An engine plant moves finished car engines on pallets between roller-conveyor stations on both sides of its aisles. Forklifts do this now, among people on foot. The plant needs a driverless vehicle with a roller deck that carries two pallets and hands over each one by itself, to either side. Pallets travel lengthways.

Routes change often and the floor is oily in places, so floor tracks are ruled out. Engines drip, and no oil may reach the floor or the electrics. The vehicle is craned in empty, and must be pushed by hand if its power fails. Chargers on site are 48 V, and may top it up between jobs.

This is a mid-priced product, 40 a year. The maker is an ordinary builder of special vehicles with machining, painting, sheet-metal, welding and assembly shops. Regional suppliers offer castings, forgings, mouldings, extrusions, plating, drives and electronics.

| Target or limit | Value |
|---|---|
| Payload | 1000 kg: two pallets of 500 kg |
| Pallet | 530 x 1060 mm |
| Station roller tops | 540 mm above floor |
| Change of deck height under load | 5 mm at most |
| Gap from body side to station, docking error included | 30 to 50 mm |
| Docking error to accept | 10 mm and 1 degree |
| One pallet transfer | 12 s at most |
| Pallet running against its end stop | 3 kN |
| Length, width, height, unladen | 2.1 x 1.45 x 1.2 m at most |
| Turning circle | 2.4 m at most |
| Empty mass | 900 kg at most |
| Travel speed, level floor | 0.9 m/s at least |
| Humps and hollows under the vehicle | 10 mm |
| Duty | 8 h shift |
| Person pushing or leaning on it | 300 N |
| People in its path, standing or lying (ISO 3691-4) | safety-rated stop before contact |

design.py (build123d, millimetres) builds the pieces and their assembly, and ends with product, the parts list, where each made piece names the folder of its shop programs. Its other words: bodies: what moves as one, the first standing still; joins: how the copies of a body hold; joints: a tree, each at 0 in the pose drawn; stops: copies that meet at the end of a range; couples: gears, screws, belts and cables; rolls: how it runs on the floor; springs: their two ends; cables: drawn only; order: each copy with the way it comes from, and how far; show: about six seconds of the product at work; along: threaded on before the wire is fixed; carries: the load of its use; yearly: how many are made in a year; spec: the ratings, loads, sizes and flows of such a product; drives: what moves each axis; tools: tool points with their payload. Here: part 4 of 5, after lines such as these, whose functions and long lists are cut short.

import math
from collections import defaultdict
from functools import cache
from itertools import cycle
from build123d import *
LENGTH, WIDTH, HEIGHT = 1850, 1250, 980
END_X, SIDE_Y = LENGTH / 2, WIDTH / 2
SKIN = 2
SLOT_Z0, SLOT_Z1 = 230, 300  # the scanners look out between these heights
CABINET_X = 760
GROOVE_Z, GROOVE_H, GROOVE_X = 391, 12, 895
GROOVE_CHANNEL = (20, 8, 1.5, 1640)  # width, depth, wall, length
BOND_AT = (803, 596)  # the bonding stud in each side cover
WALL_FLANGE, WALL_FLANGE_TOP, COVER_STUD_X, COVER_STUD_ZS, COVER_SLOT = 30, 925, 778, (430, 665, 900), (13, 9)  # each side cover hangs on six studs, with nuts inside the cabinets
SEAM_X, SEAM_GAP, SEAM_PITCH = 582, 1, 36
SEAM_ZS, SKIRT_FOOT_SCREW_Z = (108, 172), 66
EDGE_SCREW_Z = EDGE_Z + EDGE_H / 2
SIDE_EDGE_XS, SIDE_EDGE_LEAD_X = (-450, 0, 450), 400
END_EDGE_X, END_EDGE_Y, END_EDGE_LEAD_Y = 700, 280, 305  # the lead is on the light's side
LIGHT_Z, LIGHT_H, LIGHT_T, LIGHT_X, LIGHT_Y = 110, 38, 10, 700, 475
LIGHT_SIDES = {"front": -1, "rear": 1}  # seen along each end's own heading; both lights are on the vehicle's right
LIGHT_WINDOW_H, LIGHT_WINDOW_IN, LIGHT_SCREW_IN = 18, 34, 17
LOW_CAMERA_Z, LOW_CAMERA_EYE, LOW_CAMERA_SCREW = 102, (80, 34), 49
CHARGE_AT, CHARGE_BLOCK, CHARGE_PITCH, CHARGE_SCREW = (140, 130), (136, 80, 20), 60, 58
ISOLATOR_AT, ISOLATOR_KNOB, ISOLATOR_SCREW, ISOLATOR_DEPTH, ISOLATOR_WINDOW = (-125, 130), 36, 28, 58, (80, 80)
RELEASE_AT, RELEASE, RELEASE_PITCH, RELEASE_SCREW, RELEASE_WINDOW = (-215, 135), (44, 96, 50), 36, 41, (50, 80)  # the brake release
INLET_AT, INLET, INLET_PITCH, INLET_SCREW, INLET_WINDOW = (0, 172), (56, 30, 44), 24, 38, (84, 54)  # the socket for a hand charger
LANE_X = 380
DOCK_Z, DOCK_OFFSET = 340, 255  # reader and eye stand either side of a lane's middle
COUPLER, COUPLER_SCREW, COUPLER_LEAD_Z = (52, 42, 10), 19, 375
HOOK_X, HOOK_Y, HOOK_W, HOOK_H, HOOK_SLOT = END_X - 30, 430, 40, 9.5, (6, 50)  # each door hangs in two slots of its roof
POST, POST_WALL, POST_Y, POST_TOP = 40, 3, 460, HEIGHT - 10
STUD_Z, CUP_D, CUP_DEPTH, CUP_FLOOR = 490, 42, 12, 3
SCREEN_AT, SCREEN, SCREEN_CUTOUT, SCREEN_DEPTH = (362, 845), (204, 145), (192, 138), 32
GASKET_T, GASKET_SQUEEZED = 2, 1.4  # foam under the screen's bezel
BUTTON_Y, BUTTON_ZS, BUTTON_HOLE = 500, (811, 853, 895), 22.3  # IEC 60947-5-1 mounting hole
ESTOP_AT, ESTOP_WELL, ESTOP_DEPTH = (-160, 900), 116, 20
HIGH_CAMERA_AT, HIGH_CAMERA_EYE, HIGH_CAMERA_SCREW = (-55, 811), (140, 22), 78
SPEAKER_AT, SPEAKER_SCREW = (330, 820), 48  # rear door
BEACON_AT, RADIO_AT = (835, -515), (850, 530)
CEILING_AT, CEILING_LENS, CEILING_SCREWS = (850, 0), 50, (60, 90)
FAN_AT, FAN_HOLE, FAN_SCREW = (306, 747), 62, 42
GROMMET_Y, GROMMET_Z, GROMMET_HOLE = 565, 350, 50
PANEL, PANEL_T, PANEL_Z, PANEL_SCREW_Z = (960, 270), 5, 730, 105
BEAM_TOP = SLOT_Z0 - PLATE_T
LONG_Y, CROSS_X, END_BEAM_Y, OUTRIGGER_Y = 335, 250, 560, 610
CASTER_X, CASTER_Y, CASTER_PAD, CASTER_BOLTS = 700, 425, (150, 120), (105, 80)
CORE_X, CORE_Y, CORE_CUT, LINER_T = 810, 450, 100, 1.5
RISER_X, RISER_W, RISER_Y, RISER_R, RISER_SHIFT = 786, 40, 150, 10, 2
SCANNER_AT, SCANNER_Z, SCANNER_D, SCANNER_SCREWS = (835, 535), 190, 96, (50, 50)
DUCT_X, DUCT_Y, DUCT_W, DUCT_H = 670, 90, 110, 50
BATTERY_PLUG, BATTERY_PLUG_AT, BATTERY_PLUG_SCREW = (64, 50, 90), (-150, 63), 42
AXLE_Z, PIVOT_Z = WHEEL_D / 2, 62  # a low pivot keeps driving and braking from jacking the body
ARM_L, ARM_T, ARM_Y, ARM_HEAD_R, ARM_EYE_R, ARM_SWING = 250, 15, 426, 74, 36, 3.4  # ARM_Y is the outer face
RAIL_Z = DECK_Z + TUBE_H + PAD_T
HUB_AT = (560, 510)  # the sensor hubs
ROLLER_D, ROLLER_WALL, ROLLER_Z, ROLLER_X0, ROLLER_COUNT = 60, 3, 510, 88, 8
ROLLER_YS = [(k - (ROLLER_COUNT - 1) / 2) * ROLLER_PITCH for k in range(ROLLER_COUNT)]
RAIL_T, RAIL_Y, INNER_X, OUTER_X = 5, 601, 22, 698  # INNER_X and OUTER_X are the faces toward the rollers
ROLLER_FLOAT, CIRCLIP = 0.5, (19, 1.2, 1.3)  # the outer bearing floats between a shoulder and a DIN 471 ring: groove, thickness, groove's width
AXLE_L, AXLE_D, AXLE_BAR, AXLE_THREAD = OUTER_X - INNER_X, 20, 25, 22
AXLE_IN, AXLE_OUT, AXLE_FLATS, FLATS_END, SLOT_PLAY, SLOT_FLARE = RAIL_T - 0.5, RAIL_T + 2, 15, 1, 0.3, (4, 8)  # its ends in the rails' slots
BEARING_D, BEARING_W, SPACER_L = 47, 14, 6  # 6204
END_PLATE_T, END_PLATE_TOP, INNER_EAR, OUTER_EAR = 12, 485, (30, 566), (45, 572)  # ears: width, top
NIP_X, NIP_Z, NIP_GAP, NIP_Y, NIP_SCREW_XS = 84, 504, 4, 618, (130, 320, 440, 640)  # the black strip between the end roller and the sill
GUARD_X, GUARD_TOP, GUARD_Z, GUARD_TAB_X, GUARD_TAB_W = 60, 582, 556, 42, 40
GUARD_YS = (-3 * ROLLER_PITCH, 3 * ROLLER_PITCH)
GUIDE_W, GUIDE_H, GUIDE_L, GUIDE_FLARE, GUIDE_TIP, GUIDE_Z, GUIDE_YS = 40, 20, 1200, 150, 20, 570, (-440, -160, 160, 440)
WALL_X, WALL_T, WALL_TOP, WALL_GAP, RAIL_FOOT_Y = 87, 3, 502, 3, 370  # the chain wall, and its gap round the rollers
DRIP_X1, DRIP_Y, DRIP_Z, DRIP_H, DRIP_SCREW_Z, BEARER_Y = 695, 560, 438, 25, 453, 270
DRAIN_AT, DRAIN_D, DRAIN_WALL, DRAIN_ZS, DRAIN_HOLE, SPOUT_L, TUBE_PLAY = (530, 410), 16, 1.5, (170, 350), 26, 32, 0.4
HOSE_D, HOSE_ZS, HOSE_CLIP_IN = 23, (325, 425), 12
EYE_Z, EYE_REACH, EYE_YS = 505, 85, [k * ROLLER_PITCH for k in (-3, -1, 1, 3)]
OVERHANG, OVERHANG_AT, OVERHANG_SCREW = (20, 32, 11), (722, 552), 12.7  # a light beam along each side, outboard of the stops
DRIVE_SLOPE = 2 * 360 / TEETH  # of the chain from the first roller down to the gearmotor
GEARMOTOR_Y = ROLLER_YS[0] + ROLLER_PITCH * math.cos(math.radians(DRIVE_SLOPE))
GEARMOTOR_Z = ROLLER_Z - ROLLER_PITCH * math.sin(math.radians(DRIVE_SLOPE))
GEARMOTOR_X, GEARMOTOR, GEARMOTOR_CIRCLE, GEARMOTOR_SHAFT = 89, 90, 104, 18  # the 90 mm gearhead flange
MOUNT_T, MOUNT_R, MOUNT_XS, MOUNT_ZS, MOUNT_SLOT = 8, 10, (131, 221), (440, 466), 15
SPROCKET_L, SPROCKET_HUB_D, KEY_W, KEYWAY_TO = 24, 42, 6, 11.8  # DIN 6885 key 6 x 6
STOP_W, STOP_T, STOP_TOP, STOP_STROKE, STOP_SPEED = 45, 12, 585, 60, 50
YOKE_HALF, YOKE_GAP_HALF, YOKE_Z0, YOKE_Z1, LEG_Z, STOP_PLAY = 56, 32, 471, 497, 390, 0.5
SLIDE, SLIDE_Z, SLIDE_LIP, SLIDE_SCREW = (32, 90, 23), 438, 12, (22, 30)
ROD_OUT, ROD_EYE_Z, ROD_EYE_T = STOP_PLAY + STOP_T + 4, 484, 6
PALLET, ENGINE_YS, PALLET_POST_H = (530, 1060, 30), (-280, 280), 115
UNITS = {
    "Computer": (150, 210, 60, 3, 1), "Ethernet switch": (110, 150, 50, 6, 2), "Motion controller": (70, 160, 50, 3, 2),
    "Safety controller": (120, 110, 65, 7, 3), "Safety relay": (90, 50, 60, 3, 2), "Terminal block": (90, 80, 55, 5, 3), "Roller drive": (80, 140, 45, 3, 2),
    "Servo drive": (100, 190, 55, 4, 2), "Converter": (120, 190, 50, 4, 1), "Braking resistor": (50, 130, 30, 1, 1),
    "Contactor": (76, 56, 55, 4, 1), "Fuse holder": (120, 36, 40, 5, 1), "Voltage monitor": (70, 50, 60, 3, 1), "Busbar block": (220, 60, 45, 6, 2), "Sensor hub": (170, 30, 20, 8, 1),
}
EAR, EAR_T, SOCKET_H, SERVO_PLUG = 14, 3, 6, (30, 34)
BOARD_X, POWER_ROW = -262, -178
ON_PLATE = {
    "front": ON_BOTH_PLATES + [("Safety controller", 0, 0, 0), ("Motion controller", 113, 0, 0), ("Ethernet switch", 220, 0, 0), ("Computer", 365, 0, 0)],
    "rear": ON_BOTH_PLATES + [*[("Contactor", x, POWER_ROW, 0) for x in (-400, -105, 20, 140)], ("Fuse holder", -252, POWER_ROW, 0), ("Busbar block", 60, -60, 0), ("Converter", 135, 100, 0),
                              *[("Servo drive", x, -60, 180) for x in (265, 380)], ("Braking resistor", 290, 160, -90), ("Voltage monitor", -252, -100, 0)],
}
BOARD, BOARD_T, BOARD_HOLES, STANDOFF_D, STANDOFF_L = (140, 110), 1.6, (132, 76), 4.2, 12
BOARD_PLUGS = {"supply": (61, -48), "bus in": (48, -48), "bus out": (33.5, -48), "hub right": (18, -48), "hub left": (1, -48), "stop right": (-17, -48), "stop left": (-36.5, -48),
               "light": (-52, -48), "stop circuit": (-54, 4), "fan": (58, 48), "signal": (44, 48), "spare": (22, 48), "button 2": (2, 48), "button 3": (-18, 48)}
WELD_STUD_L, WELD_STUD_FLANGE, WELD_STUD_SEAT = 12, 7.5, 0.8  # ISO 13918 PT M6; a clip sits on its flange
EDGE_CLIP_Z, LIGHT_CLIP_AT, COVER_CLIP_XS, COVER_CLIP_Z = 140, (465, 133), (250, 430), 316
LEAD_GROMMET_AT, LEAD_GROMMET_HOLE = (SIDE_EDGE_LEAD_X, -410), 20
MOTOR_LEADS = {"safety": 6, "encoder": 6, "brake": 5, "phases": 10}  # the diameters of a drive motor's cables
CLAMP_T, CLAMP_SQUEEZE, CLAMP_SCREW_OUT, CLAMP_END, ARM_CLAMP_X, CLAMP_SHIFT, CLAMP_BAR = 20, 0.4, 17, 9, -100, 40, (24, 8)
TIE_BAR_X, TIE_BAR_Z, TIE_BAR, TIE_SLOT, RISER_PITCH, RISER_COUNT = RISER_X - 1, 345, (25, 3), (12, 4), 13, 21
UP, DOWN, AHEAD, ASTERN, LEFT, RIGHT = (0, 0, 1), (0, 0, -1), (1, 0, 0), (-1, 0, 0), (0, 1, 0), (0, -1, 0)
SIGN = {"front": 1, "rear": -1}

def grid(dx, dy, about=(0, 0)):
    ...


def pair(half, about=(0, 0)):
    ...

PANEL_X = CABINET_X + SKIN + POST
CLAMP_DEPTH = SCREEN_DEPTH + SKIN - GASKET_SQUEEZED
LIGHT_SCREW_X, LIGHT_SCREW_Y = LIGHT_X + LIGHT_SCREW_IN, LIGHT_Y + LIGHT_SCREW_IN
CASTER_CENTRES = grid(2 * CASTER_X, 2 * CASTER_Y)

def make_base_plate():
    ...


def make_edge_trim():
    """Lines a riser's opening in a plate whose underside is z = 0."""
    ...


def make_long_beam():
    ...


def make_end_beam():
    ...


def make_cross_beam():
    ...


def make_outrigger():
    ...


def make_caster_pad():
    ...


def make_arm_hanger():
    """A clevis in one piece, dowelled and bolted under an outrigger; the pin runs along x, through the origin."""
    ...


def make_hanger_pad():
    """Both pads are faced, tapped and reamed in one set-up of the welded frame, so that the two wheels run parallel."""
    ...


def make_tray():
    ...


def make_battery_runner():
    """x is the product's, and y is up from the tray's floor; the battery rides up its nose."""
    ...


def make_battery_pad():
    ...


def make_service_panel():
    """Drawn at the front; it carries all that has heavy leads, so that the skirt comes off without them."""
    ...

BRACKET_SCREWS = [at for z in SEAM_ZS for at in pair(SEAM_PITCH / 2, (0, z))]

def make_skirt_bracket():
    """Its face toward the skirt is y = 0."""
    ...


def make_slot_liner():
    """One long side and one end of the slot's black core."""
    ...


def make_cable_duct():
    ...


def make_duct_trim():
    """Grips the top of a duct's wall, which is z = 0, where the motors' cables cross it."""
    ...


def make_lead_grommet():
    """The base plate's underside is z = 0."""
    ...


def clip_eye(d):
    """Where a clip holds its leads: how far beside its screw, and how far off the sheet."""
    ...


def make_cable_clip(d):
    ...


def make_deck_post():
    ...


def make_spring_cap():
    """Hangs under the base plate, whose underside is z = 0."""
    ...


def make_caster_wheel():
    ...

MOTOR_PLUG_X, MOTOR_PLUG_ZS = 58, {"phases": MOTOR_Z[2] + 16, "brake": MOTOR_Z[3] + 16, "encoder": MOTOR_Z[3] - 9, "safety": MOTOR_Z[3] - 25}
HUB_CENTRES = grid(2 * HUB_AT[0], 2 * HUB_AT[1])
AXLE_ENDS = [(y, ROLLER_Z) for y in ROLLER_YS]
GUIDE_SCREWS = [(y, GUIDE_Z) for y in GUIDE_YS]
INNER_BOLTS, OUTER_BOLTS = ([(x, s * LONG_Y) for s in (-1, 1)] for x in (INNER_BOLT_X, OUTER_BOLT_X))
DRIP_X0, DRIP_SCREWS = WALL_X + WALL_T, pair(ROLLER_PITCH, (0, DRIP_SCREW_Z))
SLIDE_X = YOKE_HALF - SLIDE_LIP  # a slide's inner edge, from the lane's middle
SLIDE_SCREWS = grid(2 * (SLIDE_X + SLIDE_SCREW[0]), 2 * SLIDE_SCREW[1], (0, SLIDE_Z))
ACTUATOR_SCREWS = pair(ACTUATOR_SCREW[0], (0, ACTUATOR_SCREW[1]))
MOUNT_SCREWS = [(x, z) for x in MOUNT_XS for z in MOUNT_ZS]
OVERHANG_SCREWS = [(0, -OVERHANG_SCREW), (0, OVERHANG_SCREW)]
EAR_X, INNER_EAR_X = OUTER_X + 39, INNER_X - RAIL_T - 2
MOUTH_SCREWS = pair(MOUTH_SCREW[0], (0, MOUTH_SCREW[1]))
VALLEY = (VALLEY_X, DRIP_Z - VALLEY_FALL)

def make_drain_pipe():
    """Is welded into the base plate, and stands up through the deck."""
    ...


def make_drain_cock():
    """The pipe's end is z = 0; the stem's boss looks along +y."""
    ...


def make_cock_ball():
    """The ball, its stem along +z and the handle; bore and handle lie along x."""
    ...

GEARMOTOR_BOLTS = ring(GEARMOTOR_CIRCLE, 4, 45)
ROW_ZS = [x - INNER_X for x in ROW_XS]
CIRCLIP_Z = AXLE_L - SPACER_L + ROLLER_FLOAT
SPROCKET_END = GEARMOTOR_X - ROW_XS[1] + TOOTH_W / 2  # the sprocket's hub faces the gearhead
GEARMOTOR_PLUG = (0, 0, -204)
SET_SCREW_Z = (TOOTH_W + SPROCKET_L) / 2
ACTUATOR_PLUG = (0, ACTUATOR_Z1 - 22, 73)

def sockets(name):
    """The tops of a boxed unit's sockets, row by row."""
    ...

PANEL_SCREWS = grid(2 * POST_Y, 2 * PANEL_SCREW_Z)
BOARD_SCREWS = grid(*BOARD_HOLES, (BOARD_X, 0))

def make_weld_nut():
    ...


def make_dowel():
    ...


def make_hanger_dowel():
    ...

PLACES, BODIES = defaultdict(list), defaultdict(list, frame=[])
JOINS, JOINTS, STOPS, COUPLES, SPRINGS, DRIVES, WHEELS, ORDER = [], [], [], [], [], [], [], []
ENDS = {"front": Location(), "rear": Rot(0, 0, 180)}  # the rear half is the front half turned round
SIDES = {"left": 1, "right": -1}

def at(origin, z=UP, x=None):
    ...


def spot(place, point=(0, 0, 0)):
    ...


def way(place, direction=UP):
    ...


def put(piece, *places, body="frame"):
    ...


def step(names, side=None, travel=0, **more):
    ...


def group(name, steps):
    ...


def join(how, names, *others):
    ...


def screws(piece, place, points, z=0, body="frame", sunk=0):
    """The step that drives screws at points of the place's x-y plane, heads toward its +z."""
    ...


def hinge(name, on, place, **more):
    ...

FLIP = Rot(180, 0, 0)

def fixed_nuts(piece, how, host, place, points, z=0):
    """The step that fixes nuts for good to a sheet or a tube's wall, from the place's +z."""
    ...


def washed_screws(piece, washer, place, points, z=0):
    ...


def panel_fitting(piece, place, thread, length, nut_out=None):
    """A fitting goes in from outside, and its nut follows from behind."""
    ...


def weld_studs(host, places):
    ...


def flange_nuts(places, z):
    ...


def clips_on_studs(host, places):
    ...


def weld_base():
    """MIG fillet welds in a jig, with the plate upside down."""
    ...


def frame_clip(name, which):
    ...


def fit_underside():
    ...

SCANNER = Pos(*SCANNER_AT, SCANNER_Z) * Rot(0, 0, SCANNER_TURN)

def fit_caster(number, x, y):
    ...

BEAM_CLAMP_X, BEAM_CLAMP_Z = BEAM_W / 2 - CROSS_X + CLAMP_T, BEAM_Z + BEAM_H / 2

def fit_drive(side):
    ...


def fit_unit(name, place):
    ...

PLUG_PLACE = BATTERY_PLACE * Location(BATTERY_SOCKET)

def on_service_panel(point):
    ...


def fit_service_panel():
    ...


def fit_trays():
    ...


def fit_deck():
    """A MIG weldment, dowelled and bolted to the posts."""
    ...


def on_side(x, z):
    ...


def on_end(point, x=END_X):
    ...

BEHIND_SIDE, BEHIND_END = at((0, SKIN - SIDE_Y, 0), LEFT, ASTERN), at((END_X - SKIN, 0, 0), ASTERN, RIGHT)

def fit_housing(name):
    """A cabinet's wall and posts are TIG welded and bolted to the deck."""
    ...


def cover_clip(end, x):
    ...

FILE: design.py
def fit_side_cover(name):
    """It goes on after the lanes are wired. With it off, a hand reaches the hubs, the stops' actuators, the gearmotor and its chain's adjustment."""
    end, inward = ENDS[name], way(ENDS[name], LEFT)
    cover, = put("Side cover", end)
    channel = join("weld", put("Groove channel", end * at((0, SKIN + GROOVE_CHANNEL[1] - SIDE_Y, GROOVE_Z), AHEAD, UP)), cover)
    corners = join("weld", put("Groove end", *[end * Pos(0, 0, GROOVE_Z) * Rot(0, turn, 0) for turn in (0, 180)]), cover, *channel)
    studs = [end * BEHIND_SIDE * Pos(*point) for z in COVER_STUD_ZS for point in pair(COVER_STUD_X, (0, z))]
    clips = [cover_clip(end, s * x) for s in (-1, 1) for x in COVER_CLIP_XS]
    steps = step([cover]) + fixed_nuts("Clinch nut M4", "press", cover, end * on_side(0, GROOVE_Z) * FLIP, [p for x in (-LANE_X, LANE_X) for p in pair(COUPLER_SCREW, (x, 0))], SKIN)
    steps += step(channel, inward, 70) + step(corners, inward, 70) + weld_studs(cover, studs) + clips_on_studs(cover, clips)
    bond = end * on_side(*BOND_AT)
    steps += screws("Button screw M6x16", bond, [(0, 0)]) + step(put("Bond nut", bond * FLIP * Pos(0, 0, SKIN)), inward, 70)
    for x in (-LANE_X, LANE_X):
        coupler = end * on_side(x, GROOVE_Z)
        steps += step(put("Docking coupler", coupler), way(coupler), 20) + screws("Button screw M4x8", coupler, pair(COUPLER_SCREW), 4)
        steps += panel_fitting("Station reader", end * on_side(x - DOCK_OFFSET, DOCK_Z), 18, 36) + panel_fitting("Docking eye", end * on_side(x + DOCK_OFFSET, DOCK_Z), 18, 36)
    steps = step(group(f"{name} side cover", steps), way(end, RIGHT), 70)
    for k, doorway in enumerate((AHEAD, ASTERN)):
        steps += step(flange_nuts(studs[k::2], SKIN), path=[list(Vector(inward) * 90), list(Vector(way(end, doorway)) * 170)])
    return steps


def build_roller(body, place):
    """The head is MIG welded all round; the tube turns on a fixed axle."""
    tube = put("Roller tube", place, body=body)
    head, cap = join("weld", put("Sprocket head", place, body=body), *tube), join("press", put("Roller cap", place, body=body), *tube)
    steps = step(tube) + step(head, way(place, DOWN), 20) + step(cap, way(place), 25) + step(put("Roller axle", place), way(place), AXLE_L + AXLE_IN)
    for seat, end in ((head, place * FLIP), (cap, place * Pos(0, 0, AXLE_L))):
        ring_place = end * Pos(0, 0, -SPACER_L - BEARING_W)
        steps += step(put("Bearing inner", ring_place) + join("press", put("Bearing outer", ring_place, body=body), *seat), way(end), 30)
    steps += step(put("Roller spacer", place), way(place, DOWN), 15) + step(put("Circlip", place * Pos(0, 0, CIRCLIP_Z + CIRCLIP[2] - CIRCLIP[1])), way(place), 15)
    return group(body, steps), head[0], tube[0]


def stop_place(end, s):
    return end * at((LANE_X, s * RAIL_Y, 0), (0, -s, 0), (s, 0, 0))


def fit_stop(name, place):
    inward = way(place)
    blade, rod, case = put("Stop blade", place, body=name), put("Actuator rod", place, body=name), put("Stop actuator", place)
    steps = step(blade, inward, 30) + step(put("Stop slide", *[place * Pos(s * SLIDE_X, SLIDE_Z) * Rot(0, 0, 90 - 90 * s) for s in (-1, 1)]), inward, 30)
    steps += screws("Cap screw M6x30", place, SLIDE_SCREWS, SLIDE[2]) + step(case + rod, inward, 40)
    outside = place * Rot(0, 180, 0)
    steps += screws("Cap screw M5x20", outside, ACTUATOR_SCREWS, END_PLATE_T) + screws("Sunk screw M6x20", outside, [(0, ROD_EYE_Z)], -STOP_PLAY, name, END_PLATE_T)
    JOINTS.append({"name": name, "type": "slide", "on": "frame", "moves": name, "at": list(spot(place, (0, SLIDE_Z, STOP_T / 2))), "axis": UP, "range": [-STOP_STROKE, 0]})
    STOPS.extend({"joint": name, "at": value, "between": rod + case} for value in (-STOP_STROKE, 0))
    # The rollers back the pallet 10 mm off a blade before it is lowered, so the actuator never drags it under load.
    DRIVES.append({"joint": name, "by": case + rod, "rated": 200, "peak": 200, "speed": STOP_SPEED})
    return steps


def gearmotor_place(end, x=LEFT):
    return end * at((GEARMOTOR_X, GEARMOTOR_Y, GEARMOTOR_Z), ASTERN, x)


def fit_guide(place):
    return step(put("Pallet guide", place), way(place, AHEAD), 40) + screws("Sunk screw M5x50", place * at((GUIDE_W, 0, 0), AHEAD, LEFT), [(y, 0) for y in GUIDE_YS])


def stop_name(name, s):
    return f"{name} {'left' if (s > 0) == (name == 'front') else 'right'} stop"


def fit_lane(name):
    end, lane, outboard = ENDS[name], f"{name} lane", way(ENDS[name], AHEAD)
    rails = put("Inner rail", end) + put("Outer rail", end)
    steps = step(rails)
    for s in (-1, 1):
        plate = join("weld", put("Lane end plate", end * at((0, s * RAIL_Y + END_PLATE_T * (s > 0), 0), RIGHT, AHEAD)), *rails)
        steps += step(plate, way(end, (0, s, 0)), 20)
    wall = join("weld", put("Chain wall", end), rails[0], *plate)
    steps += step(wall, UP, 190) + step(join("weld", put("Tray bearer", *[end * at((0, s * BEARER_Y, 0), RIGHT, AHEAD) for s in (-1, 1)]), *rails), UP, 190)
    steps += fixed_nuts("Clinch nut M5", "press", *wall, end * at((WALL_X, 0, 0), ASTERN, RIGHT), DRIP_SCREWS)
    for s in (-1, 1):
        steps += fit_stop(stop_name(name, s), stop_place(end, s))

    face, keyed = gearmotor_place(end), gearmotor_place(end, UP)
    case, shaft = put("Gearmotor", face), put("Gearmotor shaft", keyed, body=lane)
    sprocket = put("Drive sprocket", keyed * Pos(0, 0, SPROCKET_END) * FLIP, body=lane)
    drive = step(put("Gearmotor bracket", end)) + step(case + shaft, outboard, 45) + screws("Button screw M8x20", face, GEARMOTOR_BOLTS, MOUNT_T) + step(sprocket, way(face), 30)
    drive += step(put("Set screw M6x8", keyed * at((KEYWAY_TO - 0.3 + 8, 0, SPROCKET_END - SET_SCREW_Z), AHEAD), body=lane), UP, 12)
    steps += step(group(f"{name} gearmotor", drive), DOWN, 150)
    hinge(lane, "frame", end * at((GEARMOTOR_X, GEARMOTOR_Y, GEARMOTOR_Z), AHEAD))
    # 0.64 N m rated at 3000 rpm, through 50:1 at 80%.
    DRIVES.append({"joint": lane, "by": case + shaft, "rated": 25, "peak": 38, "speed": 360, "brake": True})

    tray = put("Drip tray", end)
    pan = step(tray)
    for s in (-1, 1):
        pan += step(join("weld", put("Drip tray end", end * at((0, s * (DRIP_Y + LINER_T / 2), 0), RIGHT, AHEAD)), *tray), way(end, (0, s, 0)), 10)
    collars = join("weld", put("Tray collar", *[end * Pos(x, y, DRIP_Z + DRIP_H) for x, y in OUTER_BOLTS]), *tray)
    pan += step(collars, UP, 40) + step(join("weld", put("Drain spout", end * Pos(*DRAIN_AT, VALLEY[1] + LINER_T)), *tray), DOWN, 10)
    steps += step(group(f"{name} drip tray", pan), UP, 160) + screws("Button screw M5x8", end * at((DRIP_X0 + LINER_T, 0, 0), AHEAD, LEFT), DRIP_SCREWS)

    # Each roller is chained to the one before it, on the two rows in turn; the first hangs on the gearmotor.
    # Each spring link's clip faces away from the other row.
    driver, wheel, chains, tubes = lane, sprocket[0], [], []
    for k, y in enumerate(ROLLER_YS):
        body, place = f"{name} roller {k + 1}", end * at((INNER_X, y, ROLLER_Z), AHEAD, UP)
        roller, head, tube = build_roller(body, place)
        row = (k + 1) % 2
        chain = put("Chain loop", place * Pos(0, 0, ROW_ZS[row]) * Rot(0, 0 if row else 180, 0 if k else 180 - DRIVE_SLOPE))
        hinge(body, "frame", place * Pos(0, 0, AXLE_L / 2))
        COUPLES.append({"follows": body, "drive": driver, "between": [wheel, head], "belt": chain[0], "ratio": 1})
        steps, chains, driver, wheel = steps + step(roller, UP, 120), chains + step(chain, in_place="wound"), body, head
        tubes.append(tube)
    outer = end * at((OUTER_X + RAIL_T, 0, 0), AHEAD, LEFT)
    # Its bolt slackened by a turn, a roller lifts out with the bolt in it.
    steps += washed_screws("Hex bolt M10x20", "Clamp washer", end * at((INNER_X - RAIL_T, 0, 0), ASTERN, RIGHT), AXLE_ENDS) + chains
    # The gearmotor's weight takes up its chain's slack; then its four bolts are tightened, from outside the lane.
    steps += washed_screws("Hex bolt M8x25", "Washer", end * at((0, -RAIL_Y - END_PLATE_T, 0), RIGHT, AHEAD), MOUNT_SCREWS)
    for side, s in SIDES.items():
        steps += step(put(f"{side.title()} nip guard", end), UP, 100) + screws("Button screw M5x12", end, [(x, s * (RAIL_Y + END_PLATE_T / 2)) for x in NIP_SCREW_XS], NIP_Z + SKIN)
        ear = end * at((OVERHANG_AT[0], s * (RAIL_Y + END_PLATE_T), OVERHANG_AT[1]), (0, s, 0), AHEAD)
        steps += step(put("Overhang eye", ear), way(ear), 20) + screws("Cap screw M3x16", ear, OVERHANG_SCREWS, OVERHANG[2])
    eyes = [outer * Pos(y, EYE_Z) for y in EYE_YS]
    steps += step(put("Pallet eye", *eyes), way(end, ASTERN), EYE_REACH + 20) + step(put("Panel nut M18", *eyes), outboard, 25)
    TUBES[name] = tubes
    # As the lane is lowered, its spout enters the hose.
    hose = join("press", put("Drain hose", end * Pos(*DRAIN_AT, HOSE_ZS[0])), f"Drain pipe-{list(ENDS).index(name) + 1}")
    clips = join("clamp", put("Hose clip", *[end * Pos(*DRAIN_AT, z) for z in (HOSE_ZS[0] + HOSE_CLIP_IN, HOSE_ZS[1] - HOSE_CLIP_IN)]), *hose)
    steps = step(hose, UP, 30) + step(clips, UP, 100) + step(group(lane, steps), UP, 700) + screws("Cap screw M10x16", end, OUTER_BOLTS, RAIL_Z + RAIL_T)
    past_the_chain = [[0, 0, 20], list(Vector(outboard) * -6), [0, 0, GUARD_TOP - RAIL_Z]]
    steps += step(put("Cap screw M10x16", *[end * Pos(x, y, RAIL_Z + RAIL_T) for x, y in INNER_BOLTS]), path=past_the_chain)
    for (x, y), collar in zip(OUTER_BOLTS, collars):
        steps += step(join("press", put("Tray plug", end * Pos(x, y, DRIP_Z + DRIP_H)), collar), UP, 10)
    return steps + fit_guide(end * Pos(OUTER_X, 0, GUIDE_Z) * Rot(0, 0, 180))


TUBES = {}


def fit_guard():
    guard = put("Chain guard", Location())
    steps = step(guard)
    for name, end in ENDS.items():
        steps += fixed_nuts("Clinch nut M5", "press", *guard, end * at((GUARD_X - SKIN, 0, 0), ASTERN, RIGHT), GUIDE_SCREWS)
        cap = put("Guard cap", end)
        nuts = fixed_nuts("Clinch nut M5", "press", *cap, end * at((0, 0, GUARD_TOP - 2 * SKIN), DOWN, ASTERN), MOUTH_SCREWS)
        steps += step(group(f"{name} guard cap", step(cap) + nuts), way(end, LEFT), 40) + screws("Button screw M5x8", end, MOUTH_SCREWS, GUARD_TOP)
        steps += step(put("Finger guard", end), way(end, AHEAD), 40) + fit_guide(end * Pos(GUARD_X + SKIN, 0, GUIDE_Z))
    return step(group("chain guard", steps), UP, 450) + screws("Button screw M5x8", Location(), [p for y in GUARD_YS for p in pair(GUARD_TAB_X, (0, y))], GUARD_TOP)


PANEL_FACE = on_end((0, PANEL_Z), PANEL_X + PANEL_T)
BOARD_PLACE = PANEL_FACE * Pos(BOARD_X, 0, STANDOFF_L - PANEL_T)


def fit_cabinet(name):
    end, front = ENDS[name], name == "front"
    face, outward = end * PANEL_FACE, way(end, AHEAD)
    plate = put("Electrical plate" if front else "Power plate", face)
    steps = step(plate) + step(join("press", put("Standoff", *[face * Pos(x, y, -PANEL_T) for x, y in BOARD_SCREWS]), *plate), way(end, ASTERN), 12)
    steps += step(put("IO board", end * BOARD_PLACE), outward, 70) + screws("Cap screw M3x6", end * BOARD_PLACE, grid(*BOARD_HOLES), BOARD_T)
    for unit, x, y, turn in ON_PLATE[name]:
        steps += fit_unit(unit, face * Pos(x, y) * Rot(0, 0, turn))
    steps = step(group(f"{name} panel", steps), outward, 130) + screws("Cap screw M6x16", face, PANEL_SCREWS)
    if front:
        top = Pos(*CEILING_AT, HEIGHT)
        steps += step(put("Ceiling camera", top), path=[[0, 0, -6], [130, 0, 0]]) + screws("Button screw M5x10", top, grid(*CEILING_SCREWS))
        steps += panel_fitting("Beacon", Pos(*BEACON_AT, HEIGHT), 22, 20, (130, 0, 0)) + panel_fitting("Wireless client", Pos(*RADIO_AT, HEIGHT), 22, 20, (130, 0, 0))
    return steps + fit_door(name)


def fit_from_behind(piece, place, screw, half):
    return step(put(piece, place), way(place, DOWN), 25) + screws(screw, place, pair(half))


def fit_door(name):
    end = ENDS[name]
    outward, inward, well_x = way(end, AHEAD), way(end, ASTERN), END_X - SKIN - ESTOP_DEPTH
    leaf = put(f"{name.title()} door", end)
    cups = [end * on_end((y, STUD_Z), END_X - SKIN - CUP_DEPTH) for y in (-POST_Y, POST_Y)]
    well = join("weld", put("Well ring", end * on_end(ESTOP_AT, well_x)), *leaf)
    steps = step(leaf) + step(join("weld", put("Screw cup", *cups), *leaf) + well, inward, 30) + step(join("weld", put("Well floor", end * on_end(ESTOP_AT, well_x - SKIN)), *well), inward, 10)
    steps += panel_fitting("Emergency stop", end * on_end(ESTOP_AT, well_x), 22, 42) + fit_from_behind("High camera", end * on_end(HIGH_CAMERA_AT), "Button screw M4x8", HIGH_CAMERA_SCREW)
    if name == "front":
        screen, bezel = on_end(SCREEN_AT), on_end(SCREEN_AT, END_X + GASKET_SQUEEZED)
        steps += step(put("Screen gasket", screen), outward, 5) + step(put("Screen", bezel) + put("Screen glass", bezel), outward, 40) + step(put("Screen clamp", screen * Pos(0, 0, -SKIN)), inward, 40)
        steps += screws("Cap screw M4x8", screen * FLIP, pair(37.5), CLAMP_DEPTH + SKIN)
        for z in BUTTON_ZS:
            steps += panel_fitting("Push button", on_end((BUTTON_Y, z)), 22, 42)
    else:
        steps += fit_from_behind("Speaker", end * on_end(SPEAKER_AT), "Button screw M4x8", SPEAKER_SCREW)
    steps = step(group(f"{name} door", steps), path=[[0, 0, HOOK_H - 1], list(Vector(outward) * 70)])
    return steps + washed_screws("Button screw M8x16", "Cup washer", cups[0], [(0, 0), (2 * POST_Y, 0)], CUP_FLOOR)


def edge_lead_holes(name):
    """Where the leads of the side edge and the end edge come through their skirts; +z is inward, and +y is up."""
    return [ENDS[name] * behind * Pos(u, EDGE_SCREW_Z) for behind, u in ((BEHIND_SIDE, -SIDE_EDGE_LEAD_X), (BEHIND_END, -LIGHT_SIDES[name] * END_EDGE_LEAD_Y))]


def edge_clips(name):
    return [hole * Pos(0, EDGE_CLIP_Z - EDGE_SCREW_Z, WELD_STUD_SEAT) * Rot(0, 0, 90 + 90 * s) * Pos(-clip_eye(4)[0], 0) for hole, s in zip(edge_lead_holes(name), (1, LIGHT_SIDES[name]))]


def light_clip(name):
    return ENDS[name] * BEHIND_END * Pos(-LIGHT_SIDES[name] * LIGHT_CLIP_AT[0], LIGHT_CLIP_AT[1], WELD_STUD_SEAT) * Rot(0, 0, -90)


def fit_skirts(name):
    end, edge = ENDS[name], Pos(0, 0, EDGE_SCREW_Z)
    side_clip, end_clip = edge_clips(name)
    clips = [end_clip, light_clip(name)]
    skirt = put(f"{name.title()} skirt", end)
    corner = end * Pos(0, 0, LIGHT_Z) * (FLIP if LIGHT_SIDES[name] > 0 else Location())
    steps = step(skirt) + clips_on_studs(*skirt, clips)
    steps += step(put("Light lens", corner), way(corner, (0.7071, -0.7071, 0)), 30) + step(join("glue", put("LED strip", corner), *skirt), way(corner, (-0.7071, 0.7071, 0)), 30)
    steps += screws("Button screw M4x10", corner * BEHIND_SIDE, [(-LIGHT_SCREW_X, 0)]) + screws("Button screw M4x10", corner * BEHIND_END, [(LIGHT_SCREW_Y, 0)])
    steps += step(put("End safety edge", end * edge), way(end, AHEAD), 370) + screws("Button screw M5x10", end * edge * BEHIND_END, pair(END_EDGE_Y))
    for leg in (end * edge, end * edge * FLIP):
        steps += screws("Button screw M5x10", leg * BEHIND_SIDE, [(-END_EDGE_X, 0)])
    steps += fit_from_behind("Low camera", end * on_end((0, LOW_CAMERA_Z)), "Button screw M4x8", LOW_CAMERA_SCREW)
    steps = step(group(f"{name} skirt", steps), way(end, AHEAD), 370)

    skirt = put("Side skirt", end)
    side = step(skirt) + clips_on_studs(*skirt, [side_clip])
    side += step(put("Side safety edge", end * edge), way(end, RIGHT), 20) + screws("Button screw M5x10", end * edge * BEHIND_SIDE, [(-x, 0) for x in SIDE_EDGE_XS])
    return steps + step(group(f"{name} side skirt", side), way(end, RIGHT), 30)


def screw_skirts():
    steps = []
    for end in ENDS.values():
        face = end * on_side(0, 0)
        steps += screws("Button screw M8x14", face, [(x + u, z) for x in (-SEAM_X, SEAM_X) for u, z in BRACKET_SCREWS]) + screws("Button screw M5x8", face, [(0, SKIRT_FOOT_SCREW_Z)])
    return steps


def load_lane(name):
    body, place = f"{name} pallet", Pos(spot(ENDS[name], (LANE_X, 0, ROLLER_Z + ROLLER_D / 2)))
    pallet = put("Pallet", place, body=body)
    steps = step(pallet, UP, 450)
    for y in ENGINE_YS:
        crankcase = join("rests", put("Engine crankcase", place * Pos(0, y), body=body), *pallet)
        steps += step(crankcase + [copy for piece in ("Engine sump", "Engine block", "Engine cover") for copy in put(piece, place * Pos(0, y), body=body)], UP, 820)
    JOINTS.append({"name": body, "type": "slide", "on": "frame", "moves": body, "at": list(spot(place)), "axis": RIGHT, "range": [-WIDTH, WIDTH], "comes_out": True, "lifts_off": True,
                   "after": {stop_name(name, s): -STOP_STROKE for s in (-1, 1)}})
    return steps


ORDER.extend(weld_base())
for number, centre in enumerate(CASTER_CENTRES, 1):
    ORDER.extend(fit_caster(number, *centre))
for side_name in SIDES:
    ORDER.extend(fit_drive(side_name))
for stage in (fit_underside, fit_trays, fit_service_panel, fit_deck):
    ORDER.extend(stage())
for stage in (fit_housing, fit_lane):
    for end_name in ENDS:
        ORDER.extend(stage(end_name))
ORDER.extend(fit_guard())
for end_name in ENDS:
    ORDER.extend(fit_side_cover(end_name))
for end_name in ENDS:
    ORDER.extend(fit_cabinet(end_name) + fit_skirts(end_name))
ORDER.extend(screw_skirts())
for end_name in ENDS:
    ORDER.extend(load_lane(end_name))


# ================================================================ Wiring
CABLES = []
RED, ORANGE, GREY, GREEN, SAFETY, BUS, NEUTRAL = "red rubber", "orange rubber", "grey rubber", "green rubber", "yellow rubber", "purple rubber", "black rubber"
FREE = {(name, k): [spot(place, s) for s in sockets(name)] for name in UNITS for k, place in enumerate(PLACES[name])}
LEVELS = {1: cycle([584, 440, 566, 422, 548, 458, 530, 575, 431, 557, 413, 539, 449, 521, 467]), -1: cycle([468, 436, 460, 420, 452, 428, 444, 412])}  # heights at which cables cross a cabinet
DOOR_LOOPS = cycle([372, 382, 392])  # a door's leads hang so low that it can stand beside the cabinet with them on
PLANES = {e: cycle([905, 910, 915]) for e in SIGN.values()}  # how far out they hang
RISER_YS = [(k - (RISER_COUNT - 1) / 2) * RISER_PITCH for k in range(RISER_COUNT)]
RISERS = {e: [(e * x, y) for y in RISER_YS for x in (TIE_BAR_X - 8, TIE_BAR_X + 8)] for e in SIGN.values()}
POWER, SIGNALS = 1, -1  # the left duct and the right one
TRACKS = {POWER: [DUCT_Y + 13 * (k - 3.5) for k in range(8)], SIGNALS: [6.6 * (k - 7.5) - DUCT_Y for k in range(16)]}
RUN_Z, OVER_Z = SLOT_Z0 + 32, SLOT_Z0 + DUCT_H + 10  # along the ducts, and over their walls
UNDER_Z = BEAM_TOP - 27  # from the clips under the base plate to a riser


def cable(d, finish, *corners, bow_to=()):
    """A cable along straight runs between corners, each rounded to more than three diameters; from the last it may hang in a free bow to a body that moves."""
    corners = [Vector(c) for c in corners]
    runs = [(b - a).normalized() for a, b in zip(corners, corners[1:])]
    through = [(corners[0], runs[0])]
    for corner, u, v in zip(corners[1:], runs, runs[1:]):
        back = 3.3 * d * math.tan(math.radians(u.get_angle(v)) / 2)
        if back > 0.01:
            through += [(corner - u * back, u), (corner + v * back, v)]
    through = [["frame", list(p), list(u)] for p, u in through + [(corners[-1], runs[-1])]]
    CABLES.append({"d": d, "finish": finish, "through": [*through, *bow_to]})


def plug(unit, copy=0, index=0):
    return FREE[unit, copy].pop(index)


def board_plug(name, which):
    return spot(ENDS[name] * BOARD_PLACE, (*BOARD_PLUGS[which], BOARD_T + 1))


def end_of(point):
    return 1 if Vector(point).X > 0 else -1


def hang(socket, level=None):
    """From a socket on a cabinet's plate out toward the door, and down to a free level."""
    e = end_of(socket)
    x = e * next(PLANES[e])
    return [socket, Vector(x, socket.Y, socket.Z), Vector(x, socket.Y, level or next(LEVELS[e]))]


def across(socket, *start, level=None):
    """Within a cabinet: from the corners `start`, the last of which hangs free, over to a socket."""
    way_in, last = hang(socket, level)[::-1], Vector(start[-1])
    return [*start, (last.X, last.Y, way_in[0].Z), *way_in]


def from_door(socket, *start):
    return across(socket, *start, level=next(DOOR_LOOPS))


def arch(a, b):
    """The short way between two sockets of one plate."""
    out = hang(a)[1]
    return [a, out, (out.X, b.Y, b.Z), b]


def patch(a, b):
    return across(b, *hang(a)[:2]) if abs(a.Y - b.Y) > 90 else arch(a, b)


def riser(e, near):
    """Takes the free place in an end's riser that is nearest to y."""
    slot = min(RISERS[e], key=lambda slot: abs(slot[1] - near))
    RISERS[e].remove(slot)
    return slot


def rise(socket, z, near=None):
    """From height z in the base, up the riser to a socket in the cabinet."""
    return across(socket, (*riser(end_of(socket), socket.Y if near is None else near), z))


def duct(which, index=0):
    """Along a duct, from the front to the rear."""
    y = TRACKS[which].pop(index)
    return [(e * (DUCT_X + 10), y, RUN_Z) for e in (1, -1)]


def into_duct(track, *start):
    """From the corners `start` in the base, up the riser to a track's end."""
    last = Vector(start[-1])
    x, y = riser(end_of(last), track[0][1])
    return [*start, (x, y, last.Z), (x, y, RUN_Z)]


def lengthwise(front_socket, rear_socket, which=SIGNALS):
    track = duct(which)
    return rise(front_socket, RUN_Z, track[0][1])[::-1] + track + rise(rear_socket, RUN_Z, track[0][1])


def in_clip(place, d, toward, beside=0):
    """Two corners either side of a clip, in the order in which a lead that runs `toward` meets them."""
    x, z = clip_eye(d)
    return sorted((spot(place, (x + beside, y, z)) for y in (-22, 22)), key=Vector(toward).dot)


CHARGE_CONTACTORS, MAIN_CONTACTORS = (0, 3), (1, 2)


def wire_battery():
    lead = lambda u, z: [spot(PLUG_PLACE, (u, -BATTERY_PLUG[1] / 2 - out, z)) for out in (0, 40)]
    switch = lambda v: spot(on_service_panel(ISOLATOR_AT), (0, v, -ISOLATOR_DEPTH))
    # The plug's leads cross the bay, so that it can be drawn and hung aside.
    track = duct(POWER, -1)
    cable(11, RED, *into_duct(track, *lead(-16, 74)), *track, *into_duct(track, switch(-18))[::-1])
    cable(11, RED, switch(18), *rise(plug("Fuse holder", 0, 1), switch(18).Z, switch(18).Y))
    track = duct(POWER, -1)
    cable(11, NEUTRAL, *into_duct(track, *lead(16, 60)), *track, *rise(plug("Busbar block", 0, 6), RUN_Z, track[0][1]))
    cable(5, BUS, *lead(0, 44), *rise(plug("Motion controller", 0, -1), lead(0, 44)[0].Z, 0))
    for finish, x, k in ((RED, CHARGE_PITCH / 2, CHARGE_CONTACTORS[0]), (NEUTRAL, -CHARGE_PITCH / 2, CHARGE_CONTACTORS[1])):
        stud = [spot(on_service_panel(CHARGE_AT), (x, 0, z)) for z in (-26, -50)]
        cable(11, finish, *stud, *rise(plug("Contactor", k), stud[0].Z, stud[0].Y))
    inlet = lambda u, v: [spot(on_service_panel(INLET_AT), (u, v, -INLET[2] - out)) for out in (0, 15)]
    for d, finish, point, socket in ((9, RED, (INLET_PITCH / 2, 0), plug("Fuse holder", 0, 1)), (9, NEUTRAL, (-INLET_PITCH / 2, 0), plug("Busbar block", 0, 6)), (4, SAFETY, (0, INLET[1] / 4), plug("Terminal block", 1))):
        lead = inlet(*point)
        cable(d, finish, *lead, *rise(socket, lead[0].Z, lead[0].Y))


def wire_rear_cabinet():
    cable(11, RED, *arch(plug("Contactor", 0, -1), plug("Fuse holder")))
    cable(11, RED, *arch(plug("Fuse holder", 0, -1), plug("Contactor", 1)))
    cable(11, RED, *arch(plug("Contactor", 1, -1), plug("Contactor", 2)))
    cable(11, RED, *arch(plug("Contactor", 2, -1), plug("Busbar block", 0, 2)))
    cable(11, NEUTRAL, *arch(plug("Contactor", 3, -1), plug("Busbar block", 0, 3)))
    for k, finish in zip(CHARGE_CONTACTORS, (RED, NEUTRAL)):
        cable(4, finish, *patch(plug("Contactor", k), plug("Voltage monitor")))
    cable(5, SAFETY, *patch(plug("Voltage monitor"), plug("Terminal block", 1)))
    cable(5, RED, *patch(plug("Fuse holder"), plug("Converter")))
    cable(5, NEUTRAL, *arch(plug("Busbar block", 0, 3), plug("Converter")))
    cable(7, GREY, *patch(plug("Converter"), plug("Terminal block", 1, -1)))
    cable(7, GREY, *lengthwise(plug("Terminal block", 0, -1), plug("Converter"), POWER))
    cable(7, ORANGE, *patch(plug("Busbar block"), plug("Roller drive", 1)))
    cable(7, ORANGE, *lengthwise(plug("Roller drive"), plug("Busbar block"), POWER))
    (drive, out, _), resistor = hang(plug("Servo drive")), plug("Braking resistor")
    cable(6, ORANGE, drive, out, *[(out.X, resistor.Y, z) for z in (drive.Z, resistor.Z)], resistor)
    cable(5, BUS, *lengthwise(plug("Motion controller"), plug("Servo drive")))
    cable(5, BUS, *arch(plug("Servo drive"), plug("Servo drive", 1, -1)))
    for k in CHARGE_CONTACTORS + MAIN_CONTACTORS:
        cable(5, SAFETY, *lengthwise(plug("Safety controller"), plug("Contactor", k)))
    cable(5, SAFETY, *lengthwise(plug("Safety controller"), plug("Safety relay", 1)))
    cable(4, SAFETY, *release_lead(0), *rise(plug("Terminal block", 1), RELEASE_AT[1], 0))


def release_lead(k):
    return [spot(on_service_panel(RELEASE_AT), (0, 16 * k, -RELEASE[2] - out)) for out in (0, 30)]


def wire_travel_drive(side):
    s, k = SIDES[side], list(SIDES).index(side)

    def to_motor(lead, finish, e, track, *start):
        """Along a duct from the end e, over its trim, and down to the clamp on the cross beam; then in a slack bow to the clamp on the arm, and straight to its plug."""
        y, along, x = ARM_Y + MOTOR_PLUG_ZS[lead], track[0][1], BEAM_CLAMP_X + 16 * list(MOTOR_LEADS).index(lead)
        over = [(x + e * 170, along, RUN_Z), (x + e * 90, along, OVER_Z), (x, along, OVER_Z), *[(BEAM_CLAMP_X, s * (y - CLAMP_SHIFT), z) for z in (OVER_Z, BEAM_CLAMP_Z - CLAMP_T / 2)]]
        belly = [f"{side} arm", [BEAM_CLAMP_X + 6, s * (y - CLAMP_SHIFT / 2), AXLE_Z + 10], list(Vector(2, s, -2).normalized())]
        cable(MOTOR_LEADS[lead], finish, *start, track[e < 0], *over, bow_to=[belly, *[[f"{side} arm", [u, s * y, AXLE_Z], AHEAD] for u in (ARM_CLAMP_X - CLAMP_T / 2, -MOTOR_PLUG_X)]])

    def from_drive(u, track):
        start = spot(PLACES["Servo drive"][k], (u * SERVO_PLUG[0], UNITS["Servo drive"][1] / 2 + SOCKET_H, SERVO_PLUG[1]))
        level, slot = next(LEVELS[-1]), riser(-1, track[0][1])
        return [start, (start.X, start.Y, level), (*slot, level), (*slot, RUN_Z)]

    cable(10, ORANGE, *arch(plug("Busbar block", 0, -1), plug("Servo drive", k)))
    cable(5, GREY, *patch(plug("Terminal block", 1, -1), plug("Servo drive", k)))
    cable(5, SAFETY, *lengthwise(plug("Safety controller"), plug("Servo drive", k)))
    track = duct(POWER, -1 if s > 0 else 0)
    to_motor("phases", ORANGE, -1, track, *from_drive(1, track))
    track = duct(SIGNALS, -1 if s > 0 else 0)
    to_motor("encoder", GREEN, -1, track, *from_drive(-1, track))
    track = duct(SIGNALS, -1 if s > 0 else 0)
    to_motor("safety", SAFETY, 1, track, *rise(plug("Safety controller"), RUN_Z, track[0][1])[::-1])

    # The brake's supply passes the safety relay, then the drive's output, then the release switch.
    cable(5, GREY, *patch(plug("Safety relay", 1, -1), plug("Servo drive", k)))
    lead = release_lead(k + 1)
    cable(5, GREY, *lead, *rise(plug("Servo drive", k), lead[0].Z, 0))
    track = duct(POWER, -1 if s > 0 else 0)
    to_motor("brake", GREY, -1, track, *into_duct(track, *release_lead(-k - 1)))

def wire_front_cabinet():
    for unit in ("Computer", "Ethernet switch", "Motion controller", "Safety controller"):
        cable(5, GREY, *patch(plug("Terminal block"), plug(unit)))
    for unit in ("Computer", "Motion controller", "Safety controller"):
        cable(5, GREEN, *patch(plug("Ethernet switch", 0, -1), plug(unit)))
    cable(5, BUS, *patch(plug("Motion controller"), board_plug("front", "bus in")))
    cable(5, BUS, *lengthwise(plug("Roller drive", 0), board_plug("rear", "bus in")))
    cable(7, SAFETY, *lengthwise(plug("Safety controller"), plug("Terminal block", 1)))
    cable(5, SAFETY, *patch(plug("Safety controller"), plug("Safety relay")))
    screen_foot = lambda y: (END_X - 20, SCREEN_AT[0] + y, SCREEN_AT[1] - (SCREEN_CUTOUT[1] - 1) / 2)
    cable(5, GREEN, *from_door(plug("Ethernet switch"), screen_foot(70)))
    cable(4, GREY, *from_door(plug("Terminal block"), screen_foot(-70)))
    for y, finish, socket in ((25, GREEN, plug("Ethernet switch")), (-25, GREY, plug("Terminal block", 0, 0))):
        cable(5, finish, *across(socket, (CEILING_AT[0] + 33, y, HEIGHT - 72)))
    cable(5, GREEN, *across(plug("Ethernet switch"), (*RADIO_AT, HEIGHT - 20)))
    cable(4, GREY, *across(board_plug("front", "signal"), (*BEACON_AT, HEIGHT - 20)))
    # The lowest button resets the safety circuit.
    for k, (z, socket) in enumerate(zip(BUTTON_ZS, (plug("Safety controller"), board_plug("front", "button 2"), board_plug("front", "button 3")))):
        cable(4, GREY if k else SAFETY, *from_door(socket, (END_X - 42, BUTTON_Y, z), (END_X - 60 - 8 * k, BUTTON_Y, z)))


def wire_end(name):
    end, e, copy = ENDS[name], SIGN[name], list(ENDS).index(name)
    here = lambda *points: [spot(end, p) for p in points]
    safety = lambda: plug("Safety controller") if e > 0 else plug("Terminal block", 1)
    cable(5, GREY, *patch(plug("Terminal block", copy, -1), board_plug(name, "supply")))
    cable(5, GREY, *patch(plug("Terminal block", copy, -1), plug("Roller drive", copy)))
    cable(5, GREY, *patch(plug("Terminal block", copy, -1), plug("Safety relay", copy)))
    cable(5, SAFETY, *patch(plug("Safety relay", copy), board_plug(name, "stop circuit")))
    cable(5, GREY, *patch(plug("Safety relay", copy), plug("Roller drive", copy)))
    cable(5, BUS, *patch(board_plug(name, "bus out"), plug("Roller drive", copy)))
    cable(4, GREY, *across(board_plug(name, "fan"), *here((CABINET_X + 15, FAN_AT[0], FAN_AT[1] - (FAN_HOLE - 1) / 2)), level=next(LEVELS[-1])))
    (x, z), fixing = BOND_AT, (-POST_Y, PANEL_Z - PANEL_SCREW_Z)
    cable(4, GREEN, *here((x, 16 - SIDE_Y, z), (x, 70 - SIDE_Y, z), (PANEL_X + 40, *fixing), (PANEL_X + PANEL_T + 6, *fixing)))
    back, (y, z) = END_X - SKIN - ESTOP_DEPTH - 42, ESTOP_AT
    cable(5, SAFETY, *from_door(safety(), *here((back, y, z), (back - 22, y, z), (back - 22, y - 40, z - 80), (END_X - 35, y - 40, z - 80))))
    if e < 0:
        cable(4, GREY, *from_door(board_plug(name, "signal"), *here((END_X - 24, SPEAKER_AT[0], SPEAKER_AT[1] - 30))))

    # Each lead from a skirt hangs between two supports, with enough slack to draw the skirt off by 150 and undo its plug, and too little to reach the floor or a caster.
    def from_camera(u, v, beside):
        back = (END_X - SKIN - 51, u, LOW_CAMERA_Z + v)
        held = in_clip(*frame_clip(name, "camera"), way(end, RIGHT), beside)
        slack = here(back, (back[0] - 22, *back[1:]), (back[0] - 22 - beside, u + 55, 160 + v)) + [Vector(held[0].X, held[0].Y, 176)]
        return [*slack, *held, Vector(held[1].X, held[1].Y - e * 30, UNDER_Z)]

    # Both depth cameras take 24 V over their Ethernet leads.
    high = here((END_X - 18, HIGH_CAMERA_AT[0] + 20, HIGH_CAMERA_AT[1] - 18.5))
    low, zones = from_camera(-15, -8, 2), from_camera(15, 2, -2.5)
    if e > 0:
        cable(5, GREEN, *from_door(plug("Ethernet switch"), *high))
        cable(5, GREEN, *low, *rise(plug("Ethernet switch"), UNDER_Z, 60))
    else:
        z, track = next(DOOR_LOOPS), duct(SIGNALS)[::-1]
        slot = riser(e, track[0][1])
        cable(5, GREEN, *high, (high[0].X, high[0].Y, z), (high[0].X, 300, z), (*slot, z), (*slot, RUN_Z), *track, *rise(plug("Ethernet switch"), RUN_Z, track[0][1]))
        track = duct(SIGNALS)[::-1]
        cable(5, GREEN, *into_duct(track, *low), *track, *rise(plug("Ethernet switch"), RUN_Z, track[0][1]))
    cable(4, SAFETY, *zones, *rise(safety(), UNDER_Z, e * 60))

    eye = spot(SCANNER, (-SCANNER_D / 2, 0, 17))
    held = in_clip(*frame_clip(name, "scanner"), way(end, RIGHT))
    x = abs(held[0].X)
    cable(6, SAFETY, *here(eye, (x, eye.Y - eye.X + x, eye.Z), (x, 410, eye.Z)), *held, *here((x, 260, UNDER_Z)), *rise(safety(), UNDER_Z, e * 100))

    def from_edge(hole, clip, toward, beside=0):
        """Up the skirt through its clip, and round the slack into a clip on the frame."""
        up, held = in_clip(skirt_clips.pop(0), 4, UP), in_clip(*frame_clip(name, clip), toward, beside)
        low = EDGE_CLIP_Z - EDGE_SCREW_Z - 35
        start = [spot(hole, point) for point in ((0, 0, -SKIN), (0, 0, 20), (0, 36, 20))]
        slack = [spot(hole, (0, up[1].Z - EDGE_SCREW_Z, 35)), spot(hole, (0, low, 35)), Vector(held[0].X, held[0].Y, EDGE_SCREW_Z + low)]
        return [*start, *up, *slack, *held]

    s, skirt_clips, (side_hole, end_hole) = LIGHT_SIDES[name], edge_clips(name), edge_lead_holes(name)
    (x, y), on_plate = LEAD_GROMMET_AT, SLOT_Z0 + 20
    through_plate = here((x, y - 35, UNDER_Z), (x, y, UNDER_Z), (x, y, on_plate), (CASTER_X - 10, y, on_plate), (RISER_X - 16, -LONG_Y, on_plate))
    cable(4, SAFETY, *from_edge(side_hole, "side edge", way(end, LEFT)), *through_plate, *rise(safety(), on_plate, -e * RISER_Y))
    to_middle, below = way(end, (0, -s, 0)), lambda x: here((x, s * 235, UNDER_Z))
    cable(4, SAFETY, *from_edge(end_hole, "skirt", to_middle, -2.3), *below(RISER_X + 56), *rise(safety(), UNDER_Z, e * s * 40))
    along, held = in_clip(light_clip(name), 4, to_middle), in_clip(*frame_clip(name, "skirt"), to_middle, 2.3)
    tail = here((END_X - SKIN - 2, s * (LIGHT_Y + LIGHT_WINDOW_IN - 6), along[0].Z))
    slack = here((END_X - 45, s * 430, LIGHT_Z - 15), (END_X - 75, s * 330, LIGHT_Z - 15))
    cable(4, GREY, *tail, *along, *slack, *held, *below(RISER_X + 50), *rise(board_plug(name, "light"), UNDER_Z, e * s * 40))

    for side, s in SIDES.items():
        # The hub at each corner gathers the sensors of one lane end.
        hub = HUB_CENTRES.index((e * HUB_AT[0], e * s * HUB_AT[1]))

        def to_hub(z, index=0):
            socket = plug("Sensor hub", hub, index if e > 0 else -1 - index)
            return [(socket.X, socket.Y, z), socket]

        through_wall = lambda socket, y, z: across(socket, *here((OUTER_X + 20, s * (GROMMET_Y + y), GROMMET_Z + z), (PANEL_X + 40, s * (GROMMET_Y + y), GROMMET_Z + z)))
        cable(6, BUS, *to_hub(GROMMET_Z + 6, -1)[::-1], *through_wall(board_plug(name, f"hub {side}"), -9, -6))

        # The leads from a side cover loop in past the hub, so that the cover can be drawn off and a hand can unplug them.
        def looped(x, z):
            over, socket = to_hub(z)
            return [*here((x, s * (HUB_AT[1] - 70), z)), (socket.X, e * s * (HUB_AT[1] - 70), z), over, socket]

        nose = lambda x: here(*[(x, s * (SIDE_Y - depth), DOCK_Z) for depth in (36, 56)])
        y, z = SIDE_Y - SKIN - WELD_STUD_SEAT - clip_eye(4)[1], COVER_CLIP_Z + clip_eye(4)[0]
        x = COVER_CLIP_XS[1] + 28
        cable(4, GREY, *nose(LANE_X - DOCK_OFFSET), *here((LANE_X - DOCK_OFFSET + 45, s * (SIDE_Y - 56), z), (COVER_CLIP_XS[0] - 35, s * y, z), (x, s * y, z)), *looped(x, DOCK_Z + 10))
        x, y = LANE_X + 105, SIDE_Y - 10
        cable(3, GREY, *here((LANE_X, s * SIDE_Y, COUPLER_LEAD_Z), (LANE_X, s * y, COUPLER_LEAD_Z), (x, s * y, COUPLER_LEAD_Z)), *looped(x, DOCK_Z + 20))
        x = LANE_X + DOCK_OFFSET + 30
        cable(4, GREY, *nose(LANE_X + DOCK_OFFSET), *here((x, s * (SIDE_Y - 80), DOCK_Z)), *looped(x, DOCK_Z + 7))
        out = EAR_X + 14
        for y, down, z in ((EYE_YS[3], EYE_YS[3], 372), (EYE_YS[2], HUB_AT[1], 382)):
            run = [(out, s * y, 470), (out, s * down, 470)] if down != y else []
            cable(4, GREY, *here((OUTER_X + RAIL_T + 22, s * y, EYE_Z), (out, s * y, EYE_Z), *run, (out, s * down, z)), *to_hub(z))
        (x, z), y = OVERHANG_AT, RAIL_Y + END_PLATE_T + OVERHANG[2] / 2
        cable(4, GREY, *here((x + OVERHANG[0] / 2, s * y, z), (out, s * y, z), (out, s * 540, z), (out, s * 540, 388)), *to_hub(388))
        lead = spot(stop_place(Location(), s), ACTUATOR_PLUG)
        cable(5, GREY, *here(lead, (lead.X, s * 505, lead.Z), (lead.X + 70, s * 505, lead.Z), (lead.X + 170, s * (GROMMET_Y + 9), GROMMET_Z + 14)), *through_wall(board_plug(name, f"stop {side}"), 9, -6))
        if s < 0:
            lead = spot(gearmotor_place(Location()), GEARMOTOR_PLUG)
            cable(8, ORANGE, *here(lead, (lead.X + 150, lead.Y, lead.Z), (INNER_X + 590, -GROMMET_Y, lead.Z - 4)), *through_wall(plug("Roller drive", copy), 0, 9))


# Rails
#   48 V, 125 A, 25 mm2: battery (with a fuse of its own), its plug, isolator, and in the rear cabinet main fuse, two contactors in series, busbar.
#   Charging, 80 A: each pole of the bare contacts has a contactor of its own, and plus joins ahead of the main fuse through a 100 A fuse. The safety controller closes both
#     only at a standstill, when the voltage monitor sees the charger; it drives off only when both mirror contacts are back and the monitor finds the contacts dead.
#   Hand charging, 50 A, 16 mm2: the touch-proof socket joins at the same place through a 63 A fuse and no contactor, so it revives a pack that has cut off. Its pilot contact bars travel.
#   Switched 48 V, each branch fused at the busbar: two servo drives (25 A each, 63 A peak, 40 A fuses, 6 mm2), each with a phase cable and an encoder cable to its motor;
#     braking resistor on the left drive; two roller drives (6 A each, 10 A fuses), each with one cable for its gearmotor's phases, brake and Hall sensors.
#   24 V, 20 A: converter, fed ahead of the contactors through a 15 A fuse, to a fused terminal block in each cabinet: computer, switch, controllers, screen,
#     ceiling camera, and the logic of both I/O boards and all four drives.
#   Switched 24 V, through two contacts in series of each cabinet's safety relay: the bridges of the four stop actuators (1 A each), both roller brakes (0.4 A each)
#     and both travel brakes (0.6 A each). The self-locking stops stay where they are, and the spring brakes close whatever a drive's output does.
#   Brake release: its key changes both travel brakes over to a 24 V socket, so that a dead vehicle can be pushed; its third pole opens the safety circuit.
#   Each I/O board: two stop actuators (bridge drivers, end switches), corner light, fan, beacon or speaker, and two sensor hubs (each: docking coupler, station reader,
#     docking eye, two pallet eyes, overhang eye). The front one reads two buttons. A broken overhang beam bars travel and the raising of a stop.
#   Ethernet with 24 V on the spare pairs: four depth cameras, wireless client. CAN: motion controller to battery, to servo drives, and to I/O boards and roller drives.
#   Safety controller, in: two emergency stops, two scanners, four edges, the low cameras' zone outputs, the release key, the voltage monitor and the socket's pilot (the rear ones through the rear terminal block);
#     the reset button; the contactors' and relays' feedback contacts; both wheel encoders, by whose speed and direction it picks the scanners' fields and watches creep speed.
#   Safety controller, out: both main contactors, both charging contactors, both safety relays, both servo drives' safe torque off. A stop so cuts all eight drives and the charging contacts, and applies all four brakes.
#   Both poles are insulated from the frame; each cabinet's plate is bonded to a side cover, and a conductive strap leads static charge to the floor.
#   A lead of several cores is drawn as one cable, and the ties on the tie bars are left out
wire_battery()
wire_rear_cabinet()
for side_name in SIDES:
    wire_travel_drive(side_name)
wire_front_cabinet()
for end_name in ENDS:
    wire_end(end_name)


if __name__ == "__main__":
    assembly = Compound(children=[
        *[place * make_base_plate() for place in PLACES["Base plate"]],  # Base plate
        *[place * make_long_beam() for place in PLACES["Long beam"]],  # Long beam
        *[place * make_end_beam() for place in PLACES["End beam"]],  # End beam
        *[place * make_cross_beam() for place in PLACES["Cross beam"]],  # Cross beam
        *[place * make_outrigger() for place in PLACES["Outrigger"]],  # Outrigger
        *[place * make_arm_hanger() for place in PLACES["Arm hanger"]],  # Arm hanger
        *[place * make_hanger_pad() for place in PLACES["Hanger pad"]],  # Hanger pad
        *[place * make_caster_pad() for place in PLACES["Caster pad"]],  # Caster pad
        *[place * make_spring_cap() for place in PLACES["Spring cap"]],  # Spring cap
        *[place * make_skirt_bracket() for place in PLACES["Skirt bracket"]],  # Skirt bracket
        *[place * make_tray() for place in PLACES["Tray"]],  # Tray
        *[place * make_battery_pad() for place in PLACES["Battery pad"]],  # Battery pad
        *[place * make_battery_runner() for place in PLACES["Battery runner"]],  # Battery runner
        *[place * make_service_panel() for place in PLACES["Service panel"]],  # Service panel
        *[place * make_deck_post() for place in PLACES["Deck post"]],  # Deck post
        *[place * make_weld_nut() for place in PLACES["Weld nut"]],  # Weld nut
        *[place * make_cable_duct() for place in PLACES["Cable duct"]],  # Cable duct
        *[place * make_slot_liner() for place in PLACES["Slot liner"]],  # Slot liner
        *[place * make_dowel() for place in PLACES["Dowel"]],  # Dowel
        *[place * make_edge_trim() for place in PLACES["Edge trim"]],  # Edge trim
        *[place * make_hanger_dowel() for place in PLACES["Hanger dowel"]],  # Hanger dowel
        *[place * make_duct_trim() for place in PLACES["Duct trim"]],  # Duct trim
        *[place * make_lead_grommet() for place in PLACES["Lead grommet"]],  # Lead grommet
        *[place * make_drain_pipe() for place in PLACES["Drain pipe"]],  # Drain pipe
        *[place * make_drain_cock() for place in PLACES["Drain cock"]],  # Drain cock
        *[place * make_cock_ball() for place in PLACES["Cock ball"]],  # Cock ball
        *[place * make_cable_clip(4) for place in PLACES["Cable clip D4"]],  # Cable clip D4
        *[place * make_cable_clip(6) for place in PLACES["Cable clip D6"]],  # Cable clip D6
        *[place * make_cable_clip(9) for place in PLACES["Cable clip D9"]],  # Cable clip D9
        *[place * make_caster_wheel() for place in PLACES["Caster wheel"]],  # Caster wheel
